County and city survey offices map roads, quarries and building plots several times a year. They buy by open tender, and need a quadcopter mapping drone that flies a planned grid and takes overlapping stills of the ground straight below. Two people unload it from a van, often in gloves, and fly it several times a day.

They already own the cameras (415 g; body 120 x 67 mm; 62 mm lens; 1/4-20 UNC socket in the base) and 22.2 V chargers. Their software accepts frames tilted up to 15°. The contract includes years of upkeep, so their own workshops must be able to change a broken arm with hand tools and no adhesive. A bystander must be able to stop the motors on the ground, but a fault in that control must not stop them in the air.

The maker is a small drone builder. It has milling, turning, sheet cutting and folding, welding, plastics forming, resin and nylon printing, and painting. Its suppliers cover castings, mouldings, extrusions, springs, composite tube, circuit boards and flight electronics.

| Need | Target or limit |
|---|---|
| Volume | 80 a year |
| Payload | 0.5 kg |
| Hover with their camera on board | 31 min, 15% charge left |
| Power in hover | 510 W |
| Thrust on a low battery | at least twice the weight |
| Take-off mass | 5.5 kg at most |
| Plan, rotors turning | 1.1 m square at most |
| Height | 450 mm at most |
| Touchdown without damage | 1 m/s |
| Battery change | 2 min, no tools |
| Weather | light rain, up to 40 °C |
| Works cost, without camera and battery | €4,000 |

The designer's answer:

**Thirty-one minutes in the air**

1. *One large pack.* Hovering at 510 W for 31 minutes with 15% left takes 510 x 31/60 / 0.85 = 310 Wh. A six-cell 14 Ah pack holds 22.2 x 14 = 311 Wh and weighs 1.55 kg. A second pack would bring the estimated 4.6 kg to 6.15 kg, over the limit.

2. *18-inch propellers.* The weight is 45 N, so each rotor lifts 11.3 N. Ideal hover power is inversely proportional to diameter: 15-inch propellers would need 1.2 times the power and land after 26 minutes. Motors on a 720 mm diagonal stand 509 mm apart, which leaves 52 mm between the 457 mm discs.

3. *Direct drive.* Hover takes about 0.28 N m at 3,300 rpm. Four rotors make 4 x 0.28 x 346 rad/s = 387 W, and at 78% through motor and controller that is 497 W, plus electronics. A bought 56 mm outrunner is rated for 0.5 N m and peaks at 0.8, so no reducer is needed. Thrust is estimated at 32 N a rotor on a full pack and 28 N at 20 V. Two 4 x 9 x 4 ball bearings carry it; their life is to be confirmed with the motor's supplier.

**Arms that stay out of tune with the rotors**

4. *Fixed arms, not folding.* The aircraft fits the plan limit as it stands. Folding joints would each have to carry the arm's root moment and flex the wiring.

5. *25 x 23 mm carbon tube.* Full thrust at the outer clamp's face gives 32 N x 257 mm = 8.2 N m, or 19 MPa on the tube's 435 mm³. Stiffness decides the wall, not strength. The tube gives 73 N/mm at the motor, 262 mm beyond the outer clamp's middle. With about 0.28 kg there, it rings at √(73,000/0.28)/2π = 81 Hz, between the rotor's turn (55 Hz) and its blade pass (110 Hz). A 2 mm wall is 1.77 times as stiff and would ring at about 108 Hz, on the blade pass.

6. *Split clamps between two plates.* Two clamps 42 mm apart hold each arm, and pins set its angle. The plates are 1.52 mm 7075. Carbon sheet would be lighter, but 7075 takes pressed-in nuts and is cut from stock. The inner pin sits in an open slot in the tube, so an unplugged arm pulls out once four screws are slack. Thread lock would be an adhesive to renew, so every screw that an arm change disturbs has a nylon patch instead, and each spare arm comes with a fresh set. The clamps' screws are drawn up to 0.5 N m above what the patch takes to run in.

**Getting at the battery in gloves**

7. *A twist-off dome.* A screwed lid needs a tool, or thumb screws that are slow in gloves. Four lugs draw this one down 8° ramps on to a foam seal, and two sprung catches click at both ends of the 8° twist. The seal covers 1,425 mm² and presses at 15 kPa, or 21 N. The dome should break away at 2.5 to 3.1 N m, an estimate still to be tested. Its raised band is the grip.

8. *Formed polycarbonate shells.* Dome and tub are simple bowls with 1 mm walls, which suit sheet formed over a mould.

**Landing on springs**

9. *Legs that bend.* At 1 m/s the aircraft brings 2.3 J. A rigid frame that gave 1 mm would meet 4,600 N. Four 7075 leaves sink about 13 mm, so they take 2.9 J with the weight's share, at about 440 N, or 110 N a leg. At the socket's mouth that is 110 N x 141 mm / 51.9 mm³ = 300 MPa, and about 315 inside the knee's bend, of about 500 at yield.

10. *Two cross beams.* Each holds a left and a right leg, so most of their moment cancels in the beam.

**A steady view straight down**

11. *Isolators, not a gimbal.* The software accepts 15° of tilt, so two driven axes would only add mass and upkeep. The camera is bolted to a bracket under four wire-rope isolators, its lens 130 mm above the floor. Four thumb screws and a plug release the whole mount.

**Current, rain and the stop button**

12. *Wiring inside the arms.* Each tube carries two supply leads and four thin cores through rubber bungs. Each controller hangs under its motor, in the air that leaves through slots in the cup. It is limited to 23.5 A from the pack, so four draw 94 A through a 110 A battery plug.

13. *A latch, not a switch in the supply.* Only the pilot's transmitter arms the throttle latch. A radio stop button can only clear it, when pressed or when its signal is lost, and in flight the flight controller holds it, so a fault in the button or its link stops nothing. On the tub, the button would make a hand reach in between turning blade tips 52 mm apart. It comes on a stand that is set 5 m from the aircraft's middle, which leaves 5 - 0.36 - 0.23 = 4.4 m to the nearest tip. The latch's light, aft on the tub, shows green when safe and red when armed.

14. *Compass on a mast.* The satellite receiver and compass stand 168 mm ahead of the centre, away from the heavy currents.

15. *Which way it points.* Orange front arms, and red, green and white lamps in the pods, show the heading.

**Making 80 a year**

- Nylon powder printing in PA12: rings, collars, mast and its cap, pod covers, controller holders, tees, tray, fence, aerial holder and the camera mount's frame, ears and bracket. A €6,000 mould would add €75 to each piece in the first year where there is one per aircraft, so nothing is injection moulded. Walls must suit powder, and loose powder must get out.
- Laser cutting: plates and legs in 7075, rubber and foam pads, bungs, grommets, seal and lamp windows. These stay flat profiles.
- Milling: clamps and motor mounts in 6061, leg sockets in 7075, with open pockets and straight holes.
- Turning: thumb screws in 6061.
- Sawing: aerial tubes in PA6.
- Forming, trimming, engraving and painting: dome and tub.
- Board maker: power, signal and lamp boards in FR4, varnished.
- Bought: tubes, propellers, motors, controllers, radios, isolators, plugs and fasteners.

**Assembly**

1. Bond ring, collars and mast into the tub; fit receiver and aerials.
2. Build the lower plate with its sockets, saddles and spacers, and lower it through the ring.
3. Slide in the legs, which then serve as the jig for bonding the skids.
4. Fit the latch's light and the power board.
5. Build each arm on the bench, leads first, with varnish brushed over the lamp's soldered joints, then slide it through its collar and plug it in.
6. Add caps and upper plate; tighten the clamps.
7. Fit signal board, flight controller, radios, seal and battery tray.
8. Hang the camera mount; strap in the battery; twist on the dome; fit the propellers last.

For service, the tray and then the signal board lift out to reach the arm plugs.

**Check against the brief**

| Target | Verdict |
|---|---|
| 80 a year | Suits the processes; no injection moulds |
| Planned grid, overlapping stills | To be flown; satellite receiver, flight controller and camera trigger are in the model |
| Payload 0.5 kg | To be tested on the isolators |
| Hover 31 min | Missed by the sum with the camera's hood on, until its share is saved elsewhere; 310 Wh needed without it, 311 held. Then to be tested |
| 510 W | About 510 W estimated without the hood, so missed with it until that is saved; then to be tested, hood on |
| Thrust twice the weight | To be tested; 4 x 28 / 45 = 2.5 estimated |
| 22.2 V, camera socket | Met: a six-cell 22.2 V pack, and a 1/4-20 screw 5 mm into the base. Whether their chargers' leads fit the pack's QS8 plug is still to be asked |
| 5.5 kg | 4.6 kg estimated; to be weighed |
| 1.1 m square | Met: 966 mm |
| 450 mm high | Met: 383 mm |
| Touchdown at 1 m/s | To be tested; legs at 315 of 500 MPa on both skids, about 465 on one |
| Frames within 15° | To be tested in wind |
| Battery change in 2 min | No tools; time to be tested |
| Arm change | Met with hand tools and no adhesive, as the screws have a nylon patch; their tightening torque in the clamps is to be tested |
| Ground stop by a bystander | To be tested for range; the radio stop button stands 4.4 m clear of the blade tips |
| No stop in the air from a fault in the ground stop | Missed beyond the button's range, where one broken line stops the motors, until the latch has a second; then to be tested, with faults put in and with the button out of range |
| Rain, 40 °C | Missed for the camera, which is bare; the rest to be tested |
| €4,000 | Not costed; parts and labour have to be priced before release. Served by printing, flat cut parts and bought tube |

These weak spots stay open:

- The pack has no spare capacity, so an aged one will fall short. A larger pack alone would pass 510 W, so larger propellers on longer arms have to be worked out with it, and the buyer has yet to be asked how old a pack must still last 31 minutes. A full 0.5 kg payload costs about a minute.
- Landing at 1 m/s on one skid takes the legs to an estimated 0.93 of yield. A drop test on one skid must prove them, or the leaves get thicker.
- The rotors cross the arms' frequency as they run up and in short bursts, so the first aircraft needs a throttle sweep.
- The belly is open round the legs, so the boards come varnished, with their sockets and solder pads masked. The camera has no cover, and nothing protects it. It must get a formed hood, open under the lens and leaving the thumb screws free; each 100 g added costs about a minute of hover and 16 W, to be saved elsewhere. A wall close round the camera would pass under two of the screws' knobs, so the hood's shape and fixing have still to be worked out.
- The controllers stay live until the battery plug is pulled, with hands beside the blades. Only the latch then holds the throttle lines low, so it must be tested with faults put in, and the manual must keep hands out until its light on the tub shows green.
- Beyond the stop button's range, only one line from the flight controller holds the latch. A break in it would stop the motors in the air, so the signal board must get a second line, on a core of its own.
- Four rotors leave no spare if one fails. It then falls, so its manual must forbid flight over people and traffic. A road could then be mapped only while it is closed or its traffic held; the survey offices have yet to say whether they can do that. If not, it needs more rotors or a parachute.

Still to be drawn into the model below:

- Holding up release: camera hood; the latch's second hold line.

design.py (build123d, millimetres) builds the pieces and their assembly, and ends with product, the parts list, where each made piece names the folder of its shop programs. Its other words: bodies: what moves as one, the first standing still; joins: how the copies of a body hold; joints: a tree, each at 0 in the pose drawn; holds_by: the pair that keeps a setting, or hand, or load; stops: copies that meet at the end of a range; followers: pushed along until they touch; cables: drawn only; order: each copy with the way it comes from, and how far; show: about six seconds of the product at work; limbs: a latch, tab or flap that bends as part of its piece; yearly: how many are made in a year; spec: the ratings, loads, sizes and flows of such a product; drives: what moves each axis; tools: tool points with their payload; balances: it walks, flies, swims or balances. Part 1 of 3:

FILE: design.py
"""X4 mapping quadcopter. +y is forward, +x starboard; the skids run fore and aft."""
import functools
import math

from build123d import *


UP = (Align.CENTER, Align.CENTER, Align.MIN)
DOWN = (Align.CENTER, Align.CENTER, Align.MAX)
M3_CLEAR, M3, M4 = 3.4, 3, 4
CLINCH_HOLE, INSERT_HOLE, PILOT = 4.2, 4, 2.3
BOND = 0.2  # glue line
LEAD_IN = 0.3

# Arms
ARM_Z, MOTOR_R = 287, 360
ARM_ANGLES = (45, 135, 225, 315)  # front right, front left, rear left, rear right
# The wall tunes the frame. The arms' bending modes lie at 75 to 86 Hz, between a rotor's turn in hover (55 Hz) and its blade pass (109 Hz), and
# 20% or more from both; a 2 mm wall would put them on the blade pass. The hub's twist lies below both, at 35 to 45 Hz.
ARM_D, ARM_WALL = 25, 1  # carbon tube
ARM_ROOT, ARM_SHORT = 50, 17  # its ends, from the centre and from the motor's axis
ARM_LENGTH = MOTOR_R - ARM_SHORT - ARM_ROOT

# Split clamps. Their screws are drawn up to 0.5 N m above what their nylon patch takes to run in, which puts 85 MPa round the tube's wall and holds 1 kN along it
CLAMP_W, CLAMP_T, CLAMP_H, CLAMP_GAP, CLAMP_BOLT = 37, 10, 15, 0.5, 15.5
CLAMP_RADII = (56, 98)
POD_CLAMP = -ARM_SHORT - CLAMP_T / 2
PIN_D, PIN_LENGTH, PIN_SEAT, PIN_HOLE = 2, 4, 2.05, 2.1
ARM_SLOT, ARM_PIN = CLAMP_RADII[0] - ARM_ROOT, MOTOR_R + POD_CLAMP - ARM_ROOT  # the two pins, along the tube

# Rubber round and in the arms
GROMMET_X, GROMMET_D, GROMMET_T, BUNG_T, BUNG_RADII = 108, 28, 2, 4, (64, MOTOR_R - 31)
FEED_Y, FEED_DROP, RIBBON_RISE, CORE_PITCH = 2.5, 2, 2.5, 1.25  # the leads, about the arm's axis

# Centre plates
PLATE_R, PLATE_T = 107, 1.52
DECK_Z = ARM_Z - CLAMP_H
LOWER_Z, UPPER_Z = DECK_Z - PLATE_T, ARM_Z + CLAMP_H
SPOKE_W, RIM_W, HUB_R = 44, 9, 48
WASHER_D, WASHER_T = 9, 0.8  # DIN 9021 M3, wherever a screw holds the belly or the tray

# Body shells
BODY_R, SEAM_Z, SEAM_GAP = 117, 308, 0.6
SHELL_WALL = 1
SOCKET_H = 10.5
FLOOR_Z = LOWER_Z - SOCKET_H
BELLY_Z = FLOOR_Z - SHELL_WALL
DOME = dict(rim_r=BODY_R, height=65, lean=6, side_r=117, corner_r=9, crown_r=900)
TUB = dict(rim_r=BODY_R, height=SEAM_Z - BELLY_Z, lean=3, side_r=220, corner_r=13)
BAND_TOP, BAND_R, BAND_W, BAND_FOOT = 74.5, 240, 58, 80  # the raised band along the roof, by whose flanks a hand twists the dome
COLLAR_HOLE, COLLAR_R, COLLAR_FLARE, COLLAR_BLEND = 29, 129, 18.5, 6
COLLAR_LAND = 0.9  # the blend ends in a rim, not in a feather edge
LIGHT_Z, LIGHT_D, LIGHT_TILT, LIGHT_LENS = 288, 12, 8, 10  # the throttle latch's light
MAST_HOLE, MAST_BORE, BELLY_HOLE, APRON_W = 14, 10.6, 10, 36  # the bore passes the satellite lead's 9 x 4.2 plug
FOOT_Z, FOOT_TILT, FOOT_SEAT, APRON_H = 272, 12, 5.6, 39  # the screw in the mast's foot, square to the tub's side
FOOT_HOLE, FOOT_NUT, FOOT_FLATS = 2.6, 2.4, 4  # its M2 nut lies this deep, in a hexagonal pocket of the apron
ARROW_W, ARROW_H, DASH_W, MARK_R, MARK_DEEP = 15, 7.5, 2.4, 0.8, 0.4
MARK_Z = 6  # their middle, above and below the seam

# Bayonet of the dome
RING_BORE, LIP_R, LIP_H, RING_H, RING_FOOT, RING_PLAY = 107.6, 111.5, 9, 7, -5.5, 0.4
FLANGE_T, RIM_Z, KEY_W, KEY_Z = 0.8, 0.9, 2.4, 1.2  # each ring's flange is glued on its shell's trimmed rim; a key clocks the dome's ring to its mark
LUGS, LUG_R, LUG_W, LUG_Z, LUG_H, TWIST, RAMP = ARM_ANGLES, 109.6, 8, 1.5, 3, 8, 8
# The seal presses with 15 kPa, 21 N in all, and a catch with 3 N: the dome breaks away at 2.5 to 3.1 N m, while the skids hold 3.8 N m on the ground.
SEAL_T, SEAL_SQUEEZE, SEAL_RADII = 3, 0.8, (112.4, 114.4)
SEAL_STOCK = "EPDM foam ASTM D1056 2A0, 15 kPa at 25 percent at most, faced with 0.05 mm polyester slip film, self-adhesive back"
SHELF_Z = SEAM_GAP + SEAL_SQUEEZE - SEAL_T
CATCHES, CATCH_SPAN, CATCH_T, CATCH_Z, CATCH_DEEP = (95, 275), 13, 2.6, 2.8, 1  # sprung fingers: their teeth's bearings, degrees from root to tooth

# Motor pods
POD_R, POD_WALL = 36.5, 1.3
COWL = dict(rim_r=POD_R, height=28, lean=2, side_r=100, corner_r=0.8)
CUP = dict(rim_r=POD_R, height=28.5, lean=3, side_r=160, corner_r=2.5)
NECK_END, NECK_R, NECK_BORE, NECK_BLEND = -42, 14.3, 25.8, 5
MOUNT_Z, MOUNT_T, MOUNT_D, MOUNT_TOP = 10, 3.5, 34, 14.5  # the motor's seat over the arm's axis
POD_SCREW, POD_BOSS, POD_LUG_H = 26, 8.4, 4.6
LAMP_Z, WINDOW_W, WINDOW_H, WINDOW_T, WINDOW_X = -20.5, 8, 6, 3, 33.2
LAMP_W, LAMP_H, LAMP_T, LAMP_CORNER, LAMP_X, LED_Y = 14, 30, 1, 2, 30.2, -12  # the board is the LED's heat sink
LAMP_PITCH, LAMP_LEADS, LAMP_HOLE = 3.6, -4.4, 0.8  # where its two leads are soldered in
ESC_SIZE, ESC_X, ESC_Z, ESC_SOCKET, FIN_PITCH = (36, 24, 9), 5, -10.5, (10.5, 5.5), 5  # on edge under the motor
HOLDER_W, HOLDER_T, HOLDER_SCREW, CHEEK_T, CHEEK_H = 8, 4.5, 17.5, 1.8, 8
TIE_W, TIE_T, TIE_HEAD, TIE_SINK, TIE_BEND = 2.5, 1, (4.5, 4.5, 3.5), 1.6, 1.5  # two cable ties round each controller
TIE_XS = [ESC_X + k * FIN_PITCH for k in (-2.5, 0.5)]  # each lies on a fin
KEEPER_W, KEEPER_FOOT, KEEPER_PLAY = 2.6, 4, 0.5  # the cup's post behind the motor plug
VENT, VENT_PITCH, VENTS = (3, 13), (6, 20), 7

# Motor: 5008 outrunner, four M3 on a 25 mm circle
MOTOR_D, MOTOR_H, MOTOR_PCD, SHAFT_D = 56, 27, 25, 4
STATOR_D, STATOR_Z, STATOR_H, SLOTS, POLES = 50, 8, 8, 24, 28
BEARING_D, BEARING_W, BEARING_ZS = 9, 4, (1.5, 13)  # 684
BELL_Z, BELL_RIM, BELL_WINDOWS = 6, 19.5, 5

# Propeller, bought: 18 x 8 inch, 4 mm bore, two M3 screws 12 mm apart
HUB_D, HUB_H, PROP_BORE, PROP_BOLTS, PROP_PLATE_T = 20, 4.5, 4.1, 12, 1.52
EDGE_LAND = 0.5
BLADE = [  # radius; leading edge y, z; trailing edge y, z; thickness
    (5, 7, 1.2, -7, 1.2, 2.6), (14, 8, 1.2, -8, 1.2, 2.8), (30, 11.5, 3, -14, -3.5, 3.1), (48, 15.5, 5.4, -23, -7.8, 3.2),
    (72, 17, 6.2, -26, -7.4, 3), (110, 15.5, 5.4, -25, -5, 2.7), (160, 11.5, 4.4, -21, -2.2, 2.2), (200, 7, 4, -16, 0.2, 1.6),
    (218, 3, 3.9, -11, 2, 1.3), (228.5, -1, 3.8, -5, 3.4, 1.1)]
BLADE_STATIONS = 24
PROP_ANGLES = (141, 41, 150, 85)

# Landing gear
SKID_X, SKID_Z, SKID_D, SKID_WALL, SKID_LENGTH = 200, 7, 10, 1, 330
LEG_Y, LEG_T, LEG_ROOT, LEG_TIP = 68, 6.35, 7, 5
LEG_BOW, LEG_SWEEP, LEG_KNEE = 288, 54, 32
LEG_END, LEG_SCREW, LEG_PLAY = 8, 14, 0.3  # its tang in the socket, from the body's centre line
TEE_D, TEE_LENGTH, TEE_H, TEE_WALL, TEE_FLOOR = 14, 32, 19, 1.5, 7.5
LEG_Z, LEG_FOOT = LOWER_Z - LEG_PLAY - LEG_ROOT / 2, SKID_Z + TEE_FLOOR
END_CAP_D, END_CAP_LENGTH = 13, 12
POST_XY = 46  # thumb screws of the camera mount
SOCKET_LENGTH, SOCKET_W, SOCKET_STEM, SOCKET_BOLT, SOCKET_BOSS = 118, 11.6, 10, (50, 6.5), 5.6
SOCKET_SLOT, SOCKET_DEEP, SOCKET_FLARE, RELIEF_D = LEG_T + LEG_PLAY, LEG_ROOT + LEG_PLAY, (2, 0.6), 3.2

# Satellite receiver on its mast, from the seam
GPS_Y, GPS_Z, GPS_R, GPS_RISE, GPS_DISH = 168, 62.5, 33, 9.5, 7
GPS_ARROW, GPS_ARROW_H = (8, 54), 0.7  # the raised arrow on its cap, which points forward
GPS_BOARD_R, GPS_FLAT, GPS_SEAT, GPS_SCREWS = 20, 18, -2, [(-23.5, 0), (23.5, 0)]
MAST = [(-41, 111, 6, 5), (-32, 115, 9, 11), (-18, 123, 10, 14), (5, 140, 8.5, 11), (32, 157, 9.5, 12), (59, 168, 13, 16)]  # z, y, half width, half depth

# Boards, battery and radios
BOARD_R, BOARD_T, BOARD_EYE, BOARD_PITCH, BOARD_HOLE = 39, 1.6, 14, 30.5, 3.2
SPACERS = (5, 12)
POWER_Z = DECK_Z + SPACERS[0]
SIGNAL_Z = POWER_Z + BOARD_T + SPACERS[1]
SOCKET_R, SOCKET_MOUTH, SOCKET_RISE = 34.6, 2.5, 2.2  # latching signal sockets round the boards' rims
SOCKETS = dict(autopilot=90, modem=180, receiver=250, link=270, light=290, stop=301, trigger=45)  # their bearings
AUTOPILOT_SOCKET_R, TRIGGER_SOCKET_R = 33.2, 11.6
QS8_X, QS8_PITCH, QS8_HOLE, TONGUE_W, TONGUE_POST = 62, 13.5, 7.3, 32, 74
XT30_R, XT30_PITCH, XT30_HOLE = 13, 5, 1.9  # XT30PW-F: its contact pins
XT30_ANCHOR, XT30_ANCHOR_PITCH, XT30_ANCHOR_HOLE = 5, 11, 1  # and its two anchor legs, ahead of them
BOARD_POSTS = [(BOARD_PITCH / math.sqrt(2) * x, BOARD_PITCH / math.sqrt(2) * y) for x, y in ((1, 0), (0, 1), (-1, 0), (0, -1))]
FULL_VOLTS, MOTOR_AMPS, SUPPLY_AMPS = 25.2, 28.6, 23.5  # a charged pack, and the two limits that are set in each speed controller
BATTERY, BATTERY_LEADS, BATTERY_PLAY = (78, 168, 56), 40, (4, 6)  # pouch packs vary by 2 in width and 5 in length
TRAY_T, TRAY_WALL, STRAP_W, STRAP_T = 3.5, 1.8, 20, 1.2
GRIP_PAD, GRIP_PAD_X, GRIP_PAD_SINK = (14, 150, 1), 29, 0.4
BATTERY_SEAT = TRAY_T - GRIP_PAD_SINK + GRIP_PAD[2]
TRAY_Z = UPPER_Z + PLATE_T
TRAY_SCREWS = [(x, y) for x in (-48, 48) for y in (-66, 66)]
AUTOPILOT, AUTOPILOT_Y, PAD, PAD_T, FENCE_PEGS = (50, 36, 15), 76, (38, 32), 3, 45
RECEIVER, RECEIVER_Y = (36, 22, 9), -68
STOP_RADIO, STOP_RADIO_AT = (12, 16, 7), (25, -71)  # it lifts out between the upper plate's spokes
MODEM, MODEM_X = (26, 44, 11), -68

# Aerials under the belly
VEE_Y, VEE_ANGLE, VEE_APEX, VEE_LENGTH, VEE_D, VEE_WALL, VEE_HOLE = -86, 30, 7, 66, 4, 1, 14
WHIP_X, WHIP_ANGLE, WHIP_LENGTH, WHIP_HOLE = 91, 20, 30, 6.5
SMA_D, SMA_LENGTH = 6.35, 4.5  # 1/4-36 bulkhead thread

# Camera mount
BOX_W, BOX_Z, BOX_WALL = 88, 232, 1.6
ISOLATOR_R, ISOLATOR_Z, ISOLATOR_H, ISOLATOR_PAD, ISOLATOR_TILT = 110, 233, 17, 13, 45
CRADLE_Z, EAR_H, EAR_W, EAR_T, EAR_SCREWS = 222, 8.3, 12, 5, (81, 93)
THUMB_KNOB, THUMB_GRIP, THUMB_SHANK, THUMB_Z, THUMB_THREAD = 13, 8, 6, 203, 11
WAVE_T = 0.5  # DIN 137 M6 under each
TRIPOD = (-7, -28, 176)  # the camera's 1/4-20 socket
TONGUE_T, BRACKET_W, BRACKET_H = 6, 22, 8
STOP_XS, STOP_W, SCREEN_GAP = (-38, 52.5), 4, 6
BRACKET_SCREWS = [(x, y) for x in (-15, 37) for y in (-22, 14)]
CAMERA, CAMERA_LEFT, CAMERA_FRONT, LENS_Y, LENS_D, LENS_LENGTH = (120, 67, 28), -42, -11, 31, 62, 28
FOCUS_RIBS = 72
TRIGGER, SUPPLY_HOLE = (40, 30, 12), (11, -21)


def sin(degrees):
    return math.sin(math.radians(degrees))


def cos(degrees):
    return math.cos(math.radians(degrees))


def polar(angle, along, across=0.0):
    return along * cos(angle) - across * sin(angle), along * sin(angle) + across * cos(angle)


CLAMP_HOLES = [polar(a, r, s * CLAMP_BOLT) for a in ARM_ANGLES for r in CLAMP_RADII for s in (-1, 1)]
CORNERS = [(1, 1), (-1, 1), (-1, -1), (1, -1)]
SOCKET_BOLTS = [(sx * SOCKET_BOLT[0], sy * LEG_Y + s * SOCKET_BOLT[1]) for sx, sy in CORNERS for s in (-1, 1)]
LEG_BOLTS = [(sx * LEG_SCREW, sy * LEG_Y) for sx, sy in CORNERS]
TUB_BOLTS = [(sx * SOCKET_BOLT[0], sy * (LEG_Y + SOCKET_BOLT[1])) for sx, sy in CORNERS]
MOTOR_BOLTS = [polar(a, MOTOR_PCD / 2) for a in ARM_ANGLES]
LEG_SHIN = LEG_Z - LEG_FOOT - LEG_BOW * sin(LEG_SWEEP) - LEG_KNEE * (1 - sin(LEG_SWEEP))
LEG_TOP = SKID_X - LEG_END - LEG_BOW * (1 - cos(LEG_SWEEP)) - LEG_KNEE * cos(LEG_SWEEP)


# ---------------------------------------------------------------- body
def bowl(rim_r, height, lean, side_r, corner_r, crown_r=None, inset=0.0, past=0.0):
    """A solid bowl on its rim: a bulging side that leans in, a rounded corner, and a flat or crowned top."""
    with BuildPart() as solid:
        with BuildSketch(Plane.XZ) as half:
            with Locations((0, -past)):
                Rectangle(rim_r + 5, height - inset + past + bool(crown_r), align=Align.MIN)
            with Locations((rim_r - side_r * cos(lean), -side_r * sin(lean))):
                Circle(side_r - inset, mode=Mode.INTERSECT)
            if crown_r:
                with Locations((0, height - crown_r)):
                    Circle(crown_r - inset, mode=Mode.INTERSECT)
            if corner_r > inset:
                fillet(half.vertices().filter_by(lambda v: v.X > 1).sort_by(Axis.Y)[-1], corner_r - inset)
        revolve(axis=Axis.Z)
    return solid.part


@functools.cache
def dome_form(inset=0.0, past=0.0):
    with BuildPart() as band:
        with BuildSketch(Plane.XZ):
            with Locations((0, BAND_TOP - BAND_R)):
                Circle(BAND_R - inset)
            with Locations((0, 50)):
                Rectangle(85, 30, align=Align.MIN, mode=Mode.INTERSECT)
        revolve(axis=Axis.Z)
        with BuildSketch(Plane.XZ):
            foot, top = BAND_FOOT / 2 - 1.4 * inset, BAND_W / 2 - 1.4 * inset
            Polygon((-foot - 5.5, 55), (foot + 5.5, 55), (top, 73), (0, 90), (-top, 73), align=None)
        extrude(amount=BODY_R, both=True, mode=Mode.INTERSECT)
    return bowl(**DOME, inset=inset, past=past) + band.part


@functools.cache
def tub_form(inset=0.0, past=0.0):
    return bowl(**TUB, inset=inset, past=past).mirror(Plane.XY)


def mark_slope(shape):
    return math.degrees(math.asin(MARK_Z / shape["side_r"] + sin(shape["lean"])))


def mark_seat(shape, side):
    """The tangent plane aft on which the dome's (side 1) or the tub's (side -1) marks are engraved."""
    side_r, lean, slope = shape["side_r"], shape["lean"], mark_slope(shape)
    return Pos(0, side_r * (cos(lean) - cos(slope)) - BODY_R, side * MARK_Z) * Rot(90 - side * slope, 0, 0)


def arrowhead(side):
    """It points at the seam."""
    with BuildSketch() as arrow:
        Polygon((0, -side * ARROW_H / 2), (side * ARROW_W / 2, side * ARROW_H / 2), (-side * ARROW_W / 2, side * ARROW_H / 2), align=None)
        fillet(arrow.vertices(), MARK_R)
    return arrow.sketch


DOME_MARK, TUB_MARK = mark_seat(DOME, 1), mark_seat(TUB, -1)
DASH_X, DASH_SINK = BODY_R * sin(TWIST), BODY_R * (1 - cos(TWIST))


def make_dome():
    with BuildPart() as dome:
        add(dome_form())
        add(dome_form(SHELL_WALL, 1), mode=Mode.SUBTRACT)
        Cylinder(BODY_R + 1, RIM_Z, align=UP, mode=Mode.SUBTRACT)
        extrude(DOME_MARK * Pos(0, 0, -MARK_DEEP) * arrowhead(1), 2, dir=Plane(DOME_MARK).z_dir, mode=Mode.SUBTRACT)
        with BuildSketch(Plane(DOME_MARK).offset(1)):  # notch for the ring's key
            with Locations((0, -MARK_Z)):
                SlotCenterToCenter(2 * KEY_Z, KEY_W, rotation=90)
        extrude(amount=-4, mode=Mode.SUBTRACT)
    return dome.part


def tub_wall(z, inset=0.0):
    """Radius of the tub's side at height z above the floor."""
    side_r, lean = TUB["side_r"], TUB["lean"]
    return BODY_R - side_r * cos(lean) + math.sqrt((side_r - inset) ** 2 - (SEAM_Z - z + side_r * sin(lean)) ** 2)


# Holes through the tub's side: bearing, height, diameter, downward tilt
TUB_PORTS = [*((a, ARM_Z, COLLAR_HOLE, 0) for a in ARM_ANGLES), (90, ARM_Z, MAST_HOLE, 0), (90, FOOT_Z, FOOT_HOLE, FOOT_TILT), (270, LIGHT_Z, LIGHT_D + 0.2, LIGHT_TILT)]
# Holes through the belly: x, y, diameter
BELLY_HOLES = [*((x, y, SOCKET_BOSS + 0.6) for x, y in LEG_BOLTS + TUB_BOLTS), *((sx * POST_XY, sy * POST_XY, THUMB_SHANK + 0.5) for sx, sy in CORNERS),
               (0, 0, BELLY_HOLE), (0, VEE_Y, VEE_HOLE), (-WHIP_X, 0, WHIP_HOLE), (WHIP_X, 0, WHIP_HOLE)]
LEG_SLOT_X, LEG_SLOT = 79, (30, 9)
MAST_FOOT = Pos(0, tub_wall(FOOT_Z), FOOT_Z - SEAM_Z) * Rot(-90 - FOOT_TILT, 0, 0)


def make_tub():
    with BuildPart() as tub:
        add(tub_form())
        add(tub_form(SHELL_WALL, 1), mode=Mode.SUBTRACT)
        Cylinder(BODY_R + 1, RIM_Z, align=DOWN, mode=Mode.SUBTRACT)
        extrude(TUB_MARK * Pos(0, 0, -MARK_DEEP) * arrowhead(-1), 2, dir=Plane(TUB_MARK).z_dir, mode=Mode.SUBTRACT)
        with BuildSketch(Plane(TUB_MARK).offset(-DASH_SINK - MARK_DEEP)):
            with Locations((DASH_X, 0)):
                SlotOverall(ARROW_H, DASH_W, rotation=90)
        extrude(amount=2, mode=Mode.SUBTRACT)
        for angle, z, d, tilt in TUB_PORTS:
            with Locations(Pos(*polar(angle, tub_wall(z)), z - SEAM_Z) * Rot(0, 0, angle) * Rot(0, 90 + tilt, 0)):
                Cylinder(d / 2, 16, mode=Mode.SUBTRACT)
        with BuildSketch(Plane.XY.offset(BELLY_Z - SEAM_Z - 1)):
            for x, y, d in BELLY_HOLES:
                with Locations((x, y)):
                    Circle(d / 2)
            with GridLocations(2 * LEG_SLOT_X, 2 * LEG_Y, 2, 2):
                SlotOverall(*LEG_SLOT)
        extrude(amount=LOWER_Z - BELLY_Z + 2, mode=Mode.SUBTRACT)
    return tub.part


def make_arm_collar():
    """The root of an arm, which blends into the tub and is bonded in it; its origin is on the arm's axis at the body's centre."""
    drop, mouth = Pos(0, 0, SEAM_Z - ARM_Z) * Rot(0, 0, 90), Plane.YZ.offset(COLLAR_R)
    with BuildPart() as collar:
        add(drop * tub_form(-COLLAR_LAND, COLLAR_BLEND))
        with BuildSketch(mouth):
            Circle(NECK_BORE / 2 + 1)
        extrude(amount=-ARM_D)
        fillet(collar.edges(Select.NEW).filter_by(GeomType.BSPLINE), COLLAR_BLEND)
        with BuildSketch(mouth):
            Circle(COLLAR_FLARE)
        extrude(amount=-ARM_D, mode=Mode.INTERSECT)
        add(drop * tub_form(-BOND / 4), mode=Mode.SUBTRACT)
        with BuildSketch(Plane.YZ.offset(GROMMET_X + GROMMET_T)):
            Circle(COLLAR_HOLE / 2 - BOND)
        extrude(amount=8)
        with BuildSketch(Plane.YZ.offset(100)):
            Circle(NECK_BORE / 2)
        extrude(amount=40, mode=Mode.SUBTRACT)
        chamfer(collar.edges().group_by(Axis.X)[-1].sort_by(SortBy.RADIUS)[0], LEAD_IN)
    return collar.part


def make_arm_grommet():
    """Stretched over the arm inside its collar, it keeps out the rain that runs along the tube.."""
    with BuildPart() as grommet:
        with BuildSketch():
            Circle(GROMMET_D / 2)
            Circle(ARM_D / 2 - 0.4, mode=Mode.SUBTRACT)
        extrude(amount=GROMMET_T)
    return grommet.part


def make_arm_bung():
    """Pressed into each end of an arm, it stops the tube and holds the leads off its edge."""
    with BuildPart() as bung:
        with BuildSketch():
            Circle(ARM_D / 2 - ARM_WALL + 0.35)
            with Locations((-FEED_Y, -FEED_DROP), (FEED_Y, -FEED_DROP)):
                Circle(1.5, mode=Mode.SUBTRACT)
                Rectangle(0.5, ARM_D, align=(Align.CENTER, Align.MAX), mode=Mode.SUBTRACT)
            with Locations((0, RIBBON_RISE)):
                SlotCenterToCenter(3 * CORE_PITCH, 1.1, mode=Mode.SUBTRACT)
                Rectangle(0.5, ARM_D, align=(Align.CENTER, Align.MIN), mode=Mode.SUBTRACT)
        extrude(amount=BUNG_T)
    return bung.part


def sector(r0, r1, start, end, z):
    with BuildSketch(Plane.XY.offset(z)) as ring:
        Circle(r1)
        Circle(r0, mode=Mode.SUBTRACT)
        Polygon((0, 0), polar(start, 2 * r1), polar(end, 2 * r1), align=None, mode=Mode.INTERSECT)
    return ring.sketch


def catch_tooth(bearing, z, play=0.0):
    """A vee with 45 degree flanks that stands out from the tub ring's lip."""
    tip = LIP_R + RING_PLAY + CATCH_DEEP + 1.4 * play
    foot = tip - LIP_R + 0.5
    with BuildSketch(Plane.XY.offset(z)) as tooth:
        Polygon(polar(bearing, tip - foot, -foot - 0.3), polar(bearing, tip, -0.3), polar(bearing, tip, 0.3), polar(bearing, tip - foot, foot + 0.3), align=None)
    return tooth.sketch


def finger_slit(bearing):
    """It frees a finger of the lip below and at its tip, and thins it from inside."""
    root, tip = bearing - CATCH_SPAN, bearing + 1.5
    with BuildPart() as slit:
        extrude(sector(RING_BORE - 1, LIP_R + 2, root, tip + 0.5, CATCH_Z - 0.8), LIP_H)
        extrude(sector(LIP_R - CATCH_T, LIP_R + 3, root - 1, tip, CATCH_Z), LIP_H, mode=Mode.SUBTRACT)
    return slit.part


LUG_ANGLE = math.degrees(LUG_W / LIP_R)


def make_tub_ring():
    """Bonded in the tub's rim: a groove for the seal, a lip with four bayonet slots and two sprung catches, and an apron for the mast's spigot and screw."""
    roof, run = SEAM_GAP + LUG_Z + LUG_H, LIP_R * sin(TWIST) - LUG_W / 2 + 1
    with BuildPart() as ramp:  # it draws the lug down on to the seal
        with BuildSketch(Plane.YZ.offset(100)):
            Polygon((0, 2), (run, 2), (run, roof + run * sin(RAMP) / cos(RAMP)), (0, roof), align=None)
        extrude(amount=15)
        Cylinder(LUG_R - RING_PLAY, 30, mode=Mode.SUBTRACT)
    with BuildPart() as ring:
        Cylinder(BODY_R, -RING_FOOT, align=DOWN)
        Box(APRON_W, BODY_R + 1, APRON_H, align=(Align.CENTER, Align.MIN, Align.MAX))
        add(tub_form(SHELL_WALL + BOND), mode=Mode.INTERSECT)
        Cylinder(BODY_R, FLANGE_T, align=DOWN)
        Cylinder(SEAL_RADII[1] + 0.4, -SHELF_Z, align=DOWN, mode=Mode.SUBTRACT)
        with Locations((0, 0, SHELF_Z)):
            Cylinder(LIP_R, LIP_H - SHELF_Z, align=UP)
        chamfer(ring.edges().group_by(Axis.Z)[-1], 0.8)
        for a in CATCHES:
            extrude(catch_tooth(a, CATCH_Z - 0.4), RING_H - CATCH_Z + 0.4)
        Cylinder(RING_BORE, 80, mode=Mode.SUBTRACT)
        with Locations((0, BODY_R, ARM_Z - SEAM_Z)):
            Cylinder(MAST_HOLE / 2, 30, rotation=(90, 0, 0), mode=Mode.SUBTRACT)
        with Locations(MAST_FOOT):
            Cylinder(FOOT_HOLE / 2, 12, mode=Mode.SUBTRACT)
        with BuildSketch(MAST_FOOT * Pos(0, 0, -FOOT_NUT)):
            RegularPolygon(FOOT_FLATS / 2 + 0.15, 6, major_radius=False)
        extrude(amount=-4, mode=Mode.SUBTRACT)
        for a in LUGS:
            lock, free = a - LUG_ANGLE / 2, a + TWIST + LUG_ANGLE / 2 + 0.3
            extrude(sector(LUG_R - RING_PLAY, LIP_R + 1, lock, free, 1), roof - 1, mode=Mode.SUBTRACT)
            extrude(sector(LUG_R - RING_PLAY, LIP_R + 1, free - LUG_ANGLE - 0.6, free, 1), LIP_H, mode=Mode.SUBTRACT)
        with PolarLocations(0, len(LUGS), LUGS[0]):
            add(ramp.part, mode=Mode.SUBTRACT)
        for a in CATCHES:
            add(finger_slit(a), mode=Mode.SUBTRACT)
    return ring.part


def make_dome_ring():
    """Bonded in the dome's rim: four lugs, and for each catch one notch where the dome is locked and one where it lifts off."""
    with BuildPart() as ring:
        Cylinder(BODY_R, RING_H, align=UP)
        add(bowl(**DOME, inset=SHELL_WALL + BOND, past=1), mode=Mode.INTERSECT)
        Cylinder(BODY_R, FLANGE_T, align=UP)
        with BuildSketch(Plane(DOME_MARK).offset(-0.2)):  # key
            with Locations((0, KEY_Z / 2 + 0.2 - MARK_Z)):
                SlotCenterToCenter(KEY_Z - 0.4, KEY_W - 2 * BOND, rotation=90)
        extrude(amount=-2)
        Cylinder(BODY_R + 1, 2, align=DOWN, mode=Mode.SUBTRACT)
        Cylinder(LIP_R + RING_PLAY, 30, mode=Mode.SUBTRACT)
        for a in LUGS:
            extrude(sector(LUG_R, LIP_R + 1, a - LUG_ANGLE / 2, a + LUG_ANGLE / 2, LUG_Z), LUG_H)
        for a in CATCHES:
            extrude(catch_tooth(a, 0, 0.05), RING_H, mode=Mode.SUBTRACT)
            extrude(catch_tooth(a - TWIST, 0, 0.15), RING_H, mode=Mode.SUBTRACT)
    return ring.part


def make_dome_seal():
    """Cut from foam that comes faced with a slip film, on which the dome's ring slides."""
    with BuildPart() as seal:
        with BuildSketch():
            Circle(SEAL_RADII[1])
            Circle(SEAL_RADII[0], mode=Mode.SUBTRACT)
        extrude(amount=SEAL_T)
    return seal.part


def mast_stem(wall=0.0):
    with BuildPart() as stem:
        for z, y, half_w, half_d in MAST:
            with BuildSketch(Plane.XY.offset(z + wall * (1 if z == MAST[0][0] else z == MAST[-1][0]))):
                with Locations((0, y)):
                    Ellipse(half_w - wall, half_d - 1.2 * wall)
        loft()
    return stem.part


def lentil(height, wall=0.0):
    """Half an ellipsoid of the satellite cap's radius, above z = 0."""
    with BuildPart() as half:
        with BuildSketch(Plane.XZ):
            Ellipse(GPS_R - 1.6 * wall, height - wall)
            Rectangle(GPS_R + 1, height + 1, align=Align.MIN, mode=Mode.INTERSECT)
        revolve(axis=Axis.Z)
    return half.part


def receiver_outline(play=0.0):
    with BuildSketch() as outline:
        Circle(GPS_BOARD_R + play)
        with Locations((0, GPS_FLAT + play)):
            Rectangle(2 * GPS_BOARD_R, GPS_BOARD_R, align=(Align.CENTER, Align.MIN), mode=Mode.SUBTRACT)
    return outline.sketch


def make_mast():
    """A hollow stalk on the tub's nose, with the dish for the satellite receiver; its origin is the seam's centre."""
    head = Pos(0, GPS_Y, GPS_Z) * Rot(180, 0, 0)
    port = Plane.XZ.offset(-108).shift_origin((0, 108, ARM_Z - SEAM_Z))
    with BuildPart() as boss:  # for the screw in its foot
        with Locations(MAST_FOOT):
            Cylinder(3.8, 30)
        add(mast_stem(0.5), mode=Mode.INTERSECT)
    with BuildPart() as mast:
        add(mast_stem())
        add(head * lentil(GPS_DISH))
        add(mast_stem(1.6), mode=Mode.SUBTRACT)
        add(head * lentil(GPS_DISH, 1.4), mode=Mode.SUBTRACT)
        with BuildSketch(Plane.XY.offset(GPS_Z + GPS_SEAT)):  # ledge for the receiver
            with Locations((0, GPS_Y)):
                Circle(GPS_BOARD_R - 0.5)
                Circle(GPS_BOARD_R - 2.5, mode=Mode.SUBTRACT)
        extrude(amount=-3.2)
        with BuildSketch(Plane.XY.offset(GPS_Z + GPS_SEAT + 1.4)):  # a fence that centres it, with a flat that sets the compass's heading
            with Locations((0, GPS_Y)):
                Circle(GPS_BOARD_R + 1.4)
                add(receiver_outline(BOND), mode=Mode.SUBTRACT)
        extrude(amount=-4.2)
        with Locations(*((x, GPS_Y + y, GPS_Z) for x, y in GPS_SCREWS)):  # the cap's screws, sunk in the dish
            Cylinder(3.3, 4, align=DOWN)
            Cylinder(1.3, 10, align=DOWN, mode=Mode.SUBTRACT)
            with Locations((0, 0, GPS_SEAT)):
                Cylinder(2.4, 10, align=DOWN, mode=Mode.SUBTRACT)
        with BuildSketch(Plane.XY.offset(GPS_Z - 2)):  # rim that centres the cap
            with Locations((0, GPS_Y)):
                Circle(29.6)
                Circle(28.4, mode=Mode.SUBTRACT)
        extrude(amount=3.5)
        with BuildSketch(port):
            Circle(MAST_HOLE / 2 + 1.8)
        extrude(amount=-10)
        add(boss.part)
        with Locations(MAST_FOOT):
            Cylinder(FOOT_HOLE / 2, 20, mode=Mode.SUBTRACT)
        with Locations(MAST_FOOT * Pos(0, 0, FOOT_SEAT)):
            Cylinder(2.4, 15, align=UP, mode=Mode.SUBTRACT)
        add(tub_form(-BOND / 4), mode=Mode.SUBTRACT)
        with BuildSketch(port):
            Circle(MAST_HOLE / 2 - BOND)
        extrude(amount=-9)
        with BuildSketch(port):
            Circle(MAST_BORE / 2)
        extrude(amount=-12, mode=Mode.SUBTRACT)
    return mast.part


def make_satellite_cap():
    wide, long = GPS_ARROW
    with BuildPart() as arrow:
        with BuildSketch():
            Polygon((-wide / 2, -long / 2), (wide / 2, -long / 2), (0.5, long / 2), (-0.5, long / 2), align=None)
        extrude(amount=2 * GPS_RISE)
        add(Pos(0, 0, GPS_ARROW_H) * lentil(GPS_RISE), mode=Mode.INTERSECT)
        add(lentil(GPS_RISE, 0.6), mode=Mode.SUBTRACT)
    with BuildPart() as cap:
        add(lentil(GPS_RISE))
        add(lentil(GPS_RISE, 1.2), mode=Mode.SUBTRACT)
        with Locations(*GPS_SCREWS):
            Cylinder(2.7, GPS_RISE, align=UP)
            Cylinder(0.85, 5.1, align=UP, mode=Mode.SUBTRACT)
        add(lentil(GPS_RISE), mode=Mode.INTERSECT)
        add(arrow.part)
    return cap.part


def make_aerial_holder():
    """Sets the two receiver aerials in a V; its top face lies on the belly."""
    with BuildPart() as holder:
        with BuildSketch(Plane.XZ):
            Polygon((-12, 0), (-12, -3), (-5, -7.2), (5, -7.2), (12, -3), (12, 0), align=None)
        extrude(amount=VEE_HOLE / 2 + 1, both=True)
        fillet(holder.edges().filter_by(Axis.Z), 1.5)
        Cylinder(VEE_HOLE / 2 - BOND, 2, align=UP)
        for side in (-1, 1):
            with Locations(Pos(0, 0, VEE_APEX) * Rot(0, side * VEE_ANGLE, 0)):
                Cylinder(1, 20, align=DOWN, mode=Mode.SUBTRACT)
            with Locations(vee_seat(side)):
                Cylinder(VEE_D / 2 + BOND, 12, align=DOWN, mode=Mode.SUBTRACT)
    return holder.part


def vee_seat(side):
    return Pos(0, 0, VEE_APEX) * Rot(0, side * VEE_ANGLE, 0) * Pos(0, 0, -10.5)


def make_aerial_tube():
    with BuildPart() as tube:
        with BuildSketch():
            Circle(VEE_D / 2)
            Circle(VEE_D / 2 - VEE_WALL, mode=Mode.SUBTRACT)
        extrude(amount=-VEE_LENGTH)
    return tube.part


# ---------------------------------------------------------------- frame
def plate_windows(hub_r, spoke_w, shelves):
    """The openings between the arms; shelves (x, y, width, length) are left standing in them."""
    with BuildSketch() as windows:
        Circle(PLATE_R - RIM_W)
        Circle(hub_r, mode=Mode.SUBTRACT)
        for a in ARM_ANGLES[:2]:
            Rectangle(3 * PLATE_R, spoke_w, rotation=a, mode=Mode.SUBTRACT)
        for x, y, width, length in shelves:
            with Locations((x, y)):
                Rectangle(width, length, mode=Mode.SUBTRACT)
        fillet(windows.vertices(), 3)
    return windows.sketch


LOWER_CLINCHES = [*BOARD_POSTS, (TONGUE_POST, 0)]


def make_lower_plate():
    with BuildPart() as plate:
        with BuildSketch():
            Circle(PLATE_R)
            shelves = [(0, AUTOPILOT_Y, 120, 80), (0, RECEIVER_Y + 30, 120, 80), (MODEM_X + 30, 0, 80, 120), (TONGUE_POST - 34, 0, 80, 120)]
            add(plate_windows(46, 56, shelves), mode=Mode.SUBTRACT)
            with Locations((MODEM_X + 16, 0)):
                RectangleRounded(14, 26, 3, mode=Mode.SUBTRACT)
            with Locations((0, RECEIVER_Y + 14), (0, AUTOPILOT_Y - 24)):
                RectangleRounded(28, 14, 3, mode=Mode.SUBTRACT)
            with Locations((QS8_X - 2, 0)):
                RectangleRounded(16, 28, 3, mode=Mode.SUBTRACT)
            Circle(13, mode=Mode.SUBTRACT)
            with PolarLocations(33, 4, 45):
                Circle(9, mode=Mode.SUBTRACT)
            with Locations(*CLAMP_HOLES, *SOCKET_BOLTS, (-FENCE_PEGS / 2, AUTOPILOT_Y), (FENCE_PEGS / 2, AUTOPILOT_Y)):
                Circle(M3_CLEAR / 2, mode=Mode.SUBTRACT)
            with Locations(*LOWER_CLINCHES):
                Circle(CLINCH_HOLE / 2, mode=Mode.SUBTRACT)
        extrude(amount=PLATE_T)
    return plate.part


def make_upper_plate():
    """Its closed hub ring takes the four arms' root moments. The signal board, the flight controller and the radios lift out through it."""
    with BuildPart() as plate:
        with BuildSketch():
            Circle(PLATE_R)
            add(plate_windows(HUB_R, SPOKE_W, []), mode=Mode.SUBTRACT)
            Circle(BOARD_R + 1.5, mode=Mode.SUBTRACT)
            with PolarLocations(sum(CLAMP_RADII) / 2, 4, 45):
                Circle(8, mode=Mode.SUBTRACT)
            with Locations(*CLAMP_HOLES):
                Circle(M3_CLEAR / 2, mode=Mode.SUBTRACT)
            with Locations(*TRAY_SCREWS):
                Circle(CLINCH_HOLE / 2, mode=Mode.SUBTRACT)
        extrude(amount=PLATE_T)
    return plate.part


def clamp_half(hole_d, height=CLAMP_H):
    """Half a tube clamp over the x axis; the two halves stand a millimetre apart, so that the screws squeeze the tube."""
    with BuildPart() as half:
        with BuildSketch(Plane.YZ):
            with Locations((0, CLAMP_GAP)):
                Rectangle(CLAMP_W, height - CLAMP_GAP, align=(Align.CENTER, Align.MIN))
            Circle(ARM_D / 2, mode=Mode.SUBTRACT)
        extrude(amount=CLAMP_T / 2, both=True)
        with GridLocations(1, 2 * CLAMP_BOLT, 1, 2):
            Cylinder(hole_d / 2, height, align=UP, mode=Mode.SUBTRACT)
    return half.part


def make_arm_saddle():
    with BuildPart() as saddle:
        add(clamp_half(M3))
    return saddle.part


def make_clamp_cap():
    with BuildPart() as cap:
        add(clamp_half(M3_CLEAR))
        Cylinder(PIN_SEAT / 2, CLAMP_H, align=UP, mode=Mode.SUBTRACT)
    return cap.part


def make_arm():
    with BuildPart() as arm:
        with BuildSketch(Plane.YZ):
            Circle(ARM_D / 2)
            Circle(ARM_D / 2 - ARM_WALL, mode=Mode.SUBTRACT)
        extrude(amount=ARM_LENGTH)
        with BuildSketch():  # an open slot on top, so that the unplugged arm pulls out once its four screws are slack
            SlotCenterToCenter(2 * ARM_SLOT, PIN_HOLE)
        extrude(amount=ARM_D, mode=Mode.SUBTRACT)
        with Locations((ARM_PIN, 0, -ARM_D / 2)):
            Cylinder(PIN_HOLE / 2, 4, mode=Mode.SUBTRACT)
    return arm.part


def mount_outline():
    """The motor's seat, with an ear to each side for the pod's screws."""
    with BuildSketch() as seat:
        Circle(MOUNT_D / 2)
        SlotCenterToCenter(2 * POD_SCREW, POD_BOSS, rotation=90)
        with Locations((-ARM_SHORT, 0)):
            Rectangle(ARM_SHORT, CLAMP_W, align=(Align.MIN, Align.CENTER))
        fillet(seat.vertices().filter_by(lambda v: 15 < abs(v.Y) < 20 and 4 < abs(v.X) < 5), 3.5)
    return seat.sketch


MOUNT_EYE = 10


def make_motor_mount():
    """The upper half of a tube clamp with the motor's seat."""
    with BuildPart() as mount:
        with Locations((POD_CLAMP, 0, 0)):
            add(clamp_half(M3, MOUNT_TOP))
        with BuildSketch(Plane.XY.offset(MOUNT_Z)):
            add(mount_outline())
            Circle(MOUNT_EYE / 2, mode=Mode.SUBTRACT)
            with Locations(*MOTOR_BOLTS, (0, POD_SCREW), (0, -POD_SCREW)):
                Circle(M3_CLEAR / 2, mode=Mode.SUBTRACT)
            with GridLocations(1, 2 * HOLDER_SCREW, 1, 2):
                Circle(M3 / 2, mode=Mode.SUBTRACT)
        extrude(amount=-MOUNT_T)
    return mount.part


# ---------------------------------------------------------------- pods
def pod_half(shape, open_top):
    """Half a pod above z = 0: a barrel that blends into a short neck round the arm."""
    with BuildPart() as half:
        add(bowl(**shape))
        with BuildSketch(Plane.YZ.offset(NECK_END)):
            Circle(NECK_R)
            Rectangle(2 * NECK_R, NECK_R, align=(Align.CENTER, Align.MIN), mode=Mode.INTERSECT)
        extrude(amount=NECK_R)
        fillet(half.edges(Select.NEW).filter_by(GeomType.BSPLINE), NECK_BLEND)
        room = dict(shape, height=shape["height"] + 2 * POD_WALL) if open_top else shape
        add(bowl(**room, inset=POD_WALL, past=1), mode=Mode.SUBTRACT)
        with BuildSketch(Plane.YZ.offset(-25)):
            Circle(NECK_BORE / 2)
        extrude(amount=-25, mode=Mode.SUBTRACT)
    return half.part


def make_cowl():
    with BuildPart() as cowl:
        add(pod_half(COWL, True))
        with BuildSketch(Plane.XY.offset(MOUNT_Z)):  # lugs on the motor mount's ears
            with PolarLocations(POD_SCREW + 4, 2, 90):
                SlotCenterToCenter(8, POD_BOSS)
            Circle(POD_R - 2, mode=Mode.INTERSECT)
            with GridLocations(1, 2 * POD_SCREW, 1, 2):
                Circle(INSERT_HOLE / 2, mode=Mode.SUBTRACT)
        extrude(amount=POD_LUG_H)
    return cowl.part


CUP_SEAT = MOUNT_Z - MOUNT_T - 4  # the screw heads, at the top of their wells


def make_cup():
    """Only a cover: no lead runs to it, so it comes off with its two screws. It closes only over a motor plug that is home, and then keeps it there."""
    floor = POD_WALL - CUP["height"]
    with BuildPart() as cup:
        add(pod_half(CUP, False).mirror(Plane.XY))
        with BuildSketch(Plane.XY.offset(-2.5)):  # lip that centres the cowl
            Circle(POD_R - POD_WALL + 0.2)
            Circle(POD_R - POD_WALL - 1.5, mode=Mode.SUBTRACT)
            with Locations((-POD_R, 0)):
                Rectangle(34, 50, mode=Mode.SUBTRACT)
        extrude(amount=4.5)
        with BuildSketch():
            Circle(POD_R)
            Circle(POD_R - POD_WALL - 0.4, mode=Mode.SUBTRACT)
        extrude(amount=3, mode=Mode.SUBTRACT)
        with Locations((0, POD_SCREW, floor), (0, -POD_SCREW, floor)):  # screw wells
            Cylinder(POD_BOSS / 2, MOUNT_Z - MOUNT_T - floor, align=UP)
            Cylinder(M3_CLEAR / 2, 80, mode=Mode.SUBTRACT)
        with Locations((0, POD_SCREW, CUP_SEAT), (0, -POD_SCREW, CUP_SEAT)):
            Cylinder(3.1, 40, align=DOWN, mode=Mode.SUBTRACT)
        with Locations((0, 0, floor)):  # slots on both sides of the speed controller let out the air and rain which pass the open motor
            with GridLocations(*VENT_PITCH, VENTS, 2):
                Box(*VENT, 4, mode=Mode.SUBTRACT)
        with BuildSketch(Plane.YZ.offset(ESC_X + ESC_SOCKET[0] - 0.5)):  # post behind the motor plug, under its leads
            with Locations((ESC_SIZE[2] / 2 + MR30_PLUG + KEEPER_PLAY, floor)):
                high = ESC_Z - ESC_SOCKET[1] - 1.4 - floor
                Polygon((0, 0), (KEEPER_FOOT, 0), (KEEPER_FOOT / 2, high), (LEAD_IN, high), (0, high - LEAD_IN), align=None)
        extrude(amount=KEEPER_W / 2, both=True)
        with BuildSketch(Plane.YZ.offset(WINDOW_X - 0.9)):  # lamp bezel
            with Locations((0, LAMP_Z)):
                RectangleRounded(WINDOW_W + 2.8, WINDOW_H + 2.8, 1.5)
        extrude(amount=1.9)
        with BuildSketch(Plane.XZ):  # its hood
            with Locations((33.5, LAMP_Z + WINDOW_H / 2 + 0.5)):
                Polygon((0, 0), (3, 0), (3, 1.5), (1, 5), (0, 5), align=None)
        extrude(amount=WINDOW_W / 2 + 1.6, both=True)
        with Locations((WINDOW_X, 0, LAMP_Z)):
            Box(5, WINDOW_W + 0.6, WINDOW_H + 0.6, align=(Align.MIN, Align.CENTER, Align.CENTER), mode=Mode.SUBTRACT)
            Box(5, WINDOW_W - 1.2, WINDOW_H - 1.2, mode=Mode.SUBTRACT)
    return cup.part


LAMP_MID, ESC_EDGE = LAMP_Z - LED_Y, ESC_X - ESC_SIZE[0] / 2


def tied_outline():
    """What a tie goes round: the controller, and the holder's spine at its groove."""
    foot = ESC_Z - ESC_SIZE[1] / 2
    with BuildSketch() as bundle:
        with Locations((0, foot)):
            Rectangle(ESC_SIZE[2], MOUNT_Z - MOUNT_T - TIE_SINK - foot, align=(Align.CENTER, Align.MIN))
        fillet(bundle.vertices().group_by(Axis.Y)[-1], TIE_BEND)
    return bundle.sketch

def make_controller_holder():
    """Screwed under the motor's seat, with its spine flat against it. Two ties draw the speed controller on edge up to that spine, between the motor's
    screws."""
    seat, top, half = MOUNT_Z - MOUNT_T, ESC_Z + ESC_SIZE[1] / 2, ESC_SIZE[2] / 2
    cheek, low, lamp_top = half + BOND, top - CHEEK_H, LAMP_MID + LAMP_H / 2
    with BuildPart() as holder:
        with BuildSketch(Plane.XZ):  # spine
            Polygon((ESC_EDGE, top), (LAMP_X - BOND, top), (LAMP_X - BOND, seat), (ESC_EDGE, seat), align=None)
        extrude(amount=half, both=True)
        for x in TIE_XS:  # a groove for each tie, with rounded shoulders
            with BuildSketch(Plane.YZ.offset(x)):
                with Locations((0, top)):
                    Rectangle(4 * half, seat, align=(Align.CENTER, Align.MIN))
                add(tied_outline(), mode=Mode.SUBTRACT)
            extrude(amount=TIE_W / 2 + 0.4, both=True, mode=Mode.SUBTRACT)
        with BuildSketch(Plane.XY.offset(seat)):  # bridge
            SlotCenterToCenter(2 * HOLDER_SCREW - 0.6, HOLDER_W, rotation=90)
            with GridLocations(1, 2 * HOLDER_SCREW, 1, 2):
                Circle(M3_CLEAR / 2, mode=Mode.SUBTRACT)
        extrude(amount=-HOLDER_T)
        with BuildSketch(Plane.XY.offset(seat)):  # pilot in the seat's eye
            Circle(MOUNT_EYE / 2 - BOND)
            Rectangle(HOLDER_W, MOUNT_EYE, mode=Mode.INTERSECT)
        extrude(amount=1.5)
        chamfer(holder.edges().group_by(Axis.Z)[-1], LEAD_IN)
        with BuildSketch(Plane.YZ) as cheeks:  # two short cheeks with a lead-in centre the controller
            Polygon((0, top), (cheek, top), (cheek, low + 1.5), (cheek + 0.8, low), (cheek + CHEEK_T, low), (cheek + CHEEK_T, seat - HOLDER_T), (0, seat - HOLDER_T), align=None)
            mirror(cheeks.sketch_local, Plane.YZ)
        extrude(amount=HOLDER_W / 2, both=True)
        with Locations((0, -half, top)):  # a key in one of its grooves
            Box(1.8, 2, CHEEK_H - 2, align=DOWN)
        with BuildSketch(Plane.XY.offset(LAMP_MID)) as fork:  # it takes the lamp board by its edges, and leaves both faces to the air
            with Locations((LAMP_X + LAMP_T / 2, 0)):
                Rectangle(LAMP_T + 2.2, LAMP_W + 2.6)
            chamfer(fork.vertices().group_by(Axis.X)[-1], 0.8)
        extrude(amount=LAMP_H / 2 + 1.5)
        with Locations((LAMP_X + LAMP_T / 2, 0, lamp_top)):
            Box(LAMP_T + 2 * BOND, LAMP_W + 2 * BOND, LAMP_H, align=DOWN, mode=Mode.SUBTRACT)
        with Locations((LAMP_X + LAMP_T / 2, 0, top)):
            Box(LAMP_T + 3, LAMP_W - 2, LAMP_H, align=DOWN, mode=Mode.SUBTRACT)
        with BuildSketch(Plane.XY.offset(LAMP_MID)):  # lead-in at the mouth of its grooves
            with Locations((LAMP_X + LAMP_T / 2, 0)):
                Rectangle(LAMP_T + 2 * (BOND + LEAD_IN), LAMP_W + 2 * (BOND + LEAD_IN))
        extrude(amount=LEAD_IN, taper=45, mode=Mode.SUBTRACT)
    return holder.part


def make_lamp_window():
    """Frosted, and proud of the cup, so that its sides and underside glow too."""
    with BuildPart() as window:
        with BuildSketch():
            RectangleRounded(WINDOW_W, WINDOW_H, 0.5)
        extrude(amount=WINDOW_T)
    return window.part


def make_lamp_board():
    """Its lower corners are cut to clear the cup."""
    with BuildPart() as board:
        Box(LAMP_W, LAMP_H, LAMP_T, align=UP)
        chamfer(board.edges().filter_by(Axis.Z).group_by(Axis.Y)[0], LAMP_CORNER)
        with Locations((-LAMP_PITCH / 2, LAMP_LEADS), (LAMP_PITCH / 2, LAMP_LEADS)):
            Cylinder(LAMP_HOLE / 2, LAMP_T, align=UP, mode=Mode.SUBTRACT)
    return board.part


# ---------------------------------------------------------------- propellers
def blade_row(radius):
    """The blade's sizes at any radius, on curves through its rows that never overshoot them."""
    rates = [[(v - u) / (b[0] - a[0]) for u, v in zip(a, b)] for a, b in zip(BLADE, BLADE[1:])]
    slopes = [rates[0], *([2 * p * q / (p + q) if p * q > 0 else 0 for p, q in zip(a, b)] for a, b in zip(rates, rates[1:])), rates[-1]]
    k = sum(radius > row[0] for row in BLADE[1:-1])
    step = BLADE[k + 1][0] - BLADE[k][0]
    t = (radius - BLADE[k][0]) / step
    return [(1 + 2 * t) * (1 - t) ** 2 * a + t * (1 - t) ** 2 * step * p + t * t * (3 - 2 * t) * b + t * t * (t - 1) * step * q
            for a, b, p, q in zip(BLADE[k], BLADE[k + 1], slopes[k], slopes[k + 1])]


def blade_section(radius, lead_y, lead_z, trail_y, trail_z, thick):
    """A flat-bottomed aerofoil."""
    lead, trail, land = Vector(radius, lead_y, lead_z), Vector(radius, trail_y, trail_z), Vector(0, 0, EDGE_LAND)
    crown = Vector(0, 0, (thick - EDGE_LAND) * 4 / 3)
    with BuildLine() as outline:
        Polyline(trail + land, trail, lead, lead + land)
        Bezier(lead + land, lead + (trail - lead) * 0.08 + land + crown, lead + (trail - lead) * 0.5 + land + crown, trail + land)
    return Face(outline.wire())


@functools.cache
def blade():
    root, tip = BLADE[0][0], BLADE[-1][0]
    with BuildPart() as one:
        loft([blade_section(*blade_row(root + (tip - root) * k / BLADE_STATIONS)) for k in range(BLADE_STATIONS + 1)])
    return one.part


def make_propeller_ccw():
    with BuildPart() as propeller:
        Cylinder(HUB_D / 2, HUB_H, align=UP)
        with PolarLocations(0, 2):
            add(blade())
        Cylinder(PROP_BORE / 2, 3 * HUB_H, mode=Mode.SUBTRACT)
        with GridLocations(PROP_BOLTS, 1, 2, 1):
            Cylinder(1.6, 3 * HUB_H, mode=Mode.SUBTRACT)
    return propeller.part


def make_propeller_cw():
    with BuildPart() as propeller:
        add(mirror(make_propeller_ccw(), Plane.XZ, mode=Mode.PRIVATE))
    return propeller.part


def make_propeller_plate():
    with BuildPart() as plate:
        with BuildSketch():
            Circle(HUB_D / 2)
            Circle(SHAFT_D / 2 + 0.1, mode=Mode.SUBTRACT)
            with GridLocations(PROP_BOLTS, 1, 2, 1):
                Circle(1.6, mode=Mode.SUBTRACT)
        extrude(amount=PROP_PLATE_T)
    return plate.part


# ---------------------------------------------------------------- landing gear
def leg_edge(side):
    """The outer (1) or inner (-1) edge: up from the foot, round the bow and the knee, and level to the tang's tip."""
    radius = LEG_BOW + side * (LEG_TIP - LEG_ROOT * cos(LEG_SWEEP)) / 2 / (1 - cos(LEG_SWEEP))
    with BuildLine() as edge:
        shin = PolarLine((side * LEG_TIP / 2, 0), LEG_SHIN + (LEG_BOW + side * LEG_ROOT / 2 - radius) * sin(LEG_SWEEP), 90)
        bow = JernArc(shin @ 1, shin % 1, radius, LEG_SWEEP)
        knee = JernArc(bow @ 1, bow % 1, LEG_KNEE + side * LEG_ROOT / 2, 90 - LEG_SWEEP)
        PolarLine(knee @ 1, LEG_TOP, 180)
    return edge.line


def make_leg():
    """A tapered leaf, lying flat with its foot at the origin."""
    tip, level = LEG_END - SKID_X, LEG_Z - LEG_FOOT
    with BuildPart() as leg:
        with BuildSketch() as outline:
            with BuildLine():
                add([leg_edge(1), leg_edge(-1)])
                Line((-LEG_TIP / 2, 0), (LEG_TIP / 2, 0))
                Line((tip, level - LEG_ROOT / 2), (tip, level + LEG_ROOT / 2))
            make_face()
            chamfer(outline.vertices().group_by(Axis.X)[0] + outline.vertices().group_by(Axis.Y)[0], 0.8)
        extrude(amount=LEG_T, dir=(0, 0, 1))
        with Locations((LEG_SCREW - SKID_X, level, LEG_T / 2)):  # tapped at the tang's tail, where the moment is least
            Cylinder(M3 / 2, LEG_ROOT, rotation=(90, 0, 0), mode=Mode.SUBTRACT)
    return leg.part


def socket_outline():
    end, half, stem = SOCKET_LENGTH / 2, SOCKET_W / 2, POST_XY - LEG_Y - SOCKET_STEM / 2
    inner, outer, lug = POST_XY - SOCKET_STEM / 2, POST_XY + SOCKET_STEM / 2, SOCKET_BOLT[1] + 3.5
    right = [(inner, -half), (inner, stem), (outer, stem), (outer, -14), (end, -6), (end, 6), (end - 4, lug), (POST_XY, lug), (POST_XY - 10, half)]
    with BuildSketch() as outline:
        Polygon(*right, *((-x, y) for x, y in reversed(right)), align=None)
        fillet(outline.vertices(), 3.5)
    return outline.sketch


SOCKET_BOSSES = [(s * x, y) for s in (-1, 1) for x, y in ((LEG_SCREW, 0), SOCKET_BOLT)]
SOCKET_RELIEFS = [(sx * (LEG_END + 1.1), sy * (SOCKET_SLOT / 2 - 1.1)) for sx, sy in CORNERS]


def make_leg_socket():
    """A beam under the lower plate, in which the moments of a left and a right leg cancel."""
    end, half = SOCKET_LENGTH / 2, SOCKET_SLOT / 2
    with BuildPart() as socket:
        extrude(socket_outline(), -SOCKET_H)
        with Locations(*((x, y, -SOCKET_H) for x, y in SOCKET_BOSSES)):
            Cylinder(SOCKET_BOSS / 2, SHELL_WALL, align=DOWN)
        with BuildSketch():  # slots with a flared mouth, and an end that stops the tang
            with PolarLocations(0, 2):
                Polygon((LEG_END, -half), (end - SOCKET_FLARE[0], -half), (end, -half - SOCKET_FLARE[1]), (end, half + SOCKET_FLARE[1]), (end - SOCKET_FLARE[0], half), (LEG_END, half), align=None)
            with Locations(*SOCKET_RELIEFS):
                Circle(RELIEF_D / 2)
        extrude(amount=-SOCKET_DEEP, mode=Mode.SUBTRACT)
        with GridLocations(2 * LEG_SCREW, 1, 2, 1):
            Cylinder(M3_CLEAR / 2, 3 * SOCKET_H, mode=Mode.SUBTRACT)
        with GridLocations(2 * SOCKET_BOLT[0], 2 * SOCKET_BOLT[1], 2, 2):
            Cylinder(M3 / 2, 3 * SOCKET_H, mode=Mode.SUBTRACT)
        with Locations((-POST_XY, POST_XY - LEG_Y), (POST_XY, POST_XY - LEG_Y)):
            Cylinder(M4 / 2, 3 * SOCKET_H, mode=Mode.SUBTRACT)
    return socket.part


def make_tee():
    """The leg's square foot clocks it and covers the pin that sets it on the skid."""
    pocket = (LEG_TIP + 2 * BOND, LEG_T + 2 * BOND)
    with BuildPart() as tee:
        Cylinder(TEE_D / 2, TEE_LENGTH, rotation=(90, 0, 0))
        with BuildSketch():
            RectangleRounded(pocket[0] + 2 * TEE_WALL, pocket[1] + 2 * TEE_WALL, TEE_WALL)
        extrude(amount=TEE_H)
        with BuildSketch(Plane.YZ):  # gussets
            Polygon((-14, 5), (14, 5), (4, TEE_H - 1), (-4, TEE_H - 1), align=None)
        extrude(amount=1.5, both=True)
        Cylinder(SKID_D / 2 + BOND, TEE_LENGTH, rotation=(90, 0, 0), mode=Mode.SUBTRACT)
        chamfer(tee.edges().filter_by(GeomType.CIRCLE).filter_by(lambda e: abs(e.radius - SKID_D / 2 - BOND) < 0.01), LEAD_IN)
        with Locations((0, 0, TEE_FLOOR)):
            Box(*pocket, TEE_H, align=UP, mode=Mode.SUBTRACT)
        chamfer(tee.faces().sort_by(Axis.Z)[-1].inner_wires()[0].edges(), 0.5)
        Cylinder(PIN_HOLE / 2, TEE_H, align=UP, mode=Mode.SUBTRACT)
    return tee.part


def make_skid():
    with BuildPart() as skid:
        with BuildSketch(Plane.XZ):
            Circle(SKID_D / 2)
            Circle(SKID_D / 2 - SKID_WALL, mode=Mode.SUBTRACT)
        extrude(amount=SKID_LENGTH / 2, both=True)
        with GridLocations(1, 2 * LEG_Y, 1, 2):
            Cylinder(PIN_HOLE / 2, SKID_D, align=UP, mode=Mode.SUBTRACT)
    return skid.part


def make_end_cap():
    with BuildPart() as cap:
        with Locations((0, 0, 3)):
            Cylinder(END_CAP_D / 2, END_CAP_LENGTH, align=DOWN)
        fillet(cap.edges().sort_by(Axis.Z)[-1], 4.5)
        Cylinder(SKID_D / 2 - 0.15, END_CAP_LENGTH, align=DOWN, mode=Mode.SUBTRACT)  # stretched over the tube
    return cap.part


# ---------------------------------------------------------------- camera mount
ISOLATOR_SEAT = Pos(ISOLATOR_R, 0, 0) * Rot(0, -ISOLATOR_TILT, 0)  # its z points up and inward
TAB_T = 4


def on_isolator(across, along):
    """Radius and height over the isolator's centre of a point in its own leaning frame."""
    point = (ISOLATOR_SEAT * Pos(across, 0, along)).position
    return point.X, point.Z
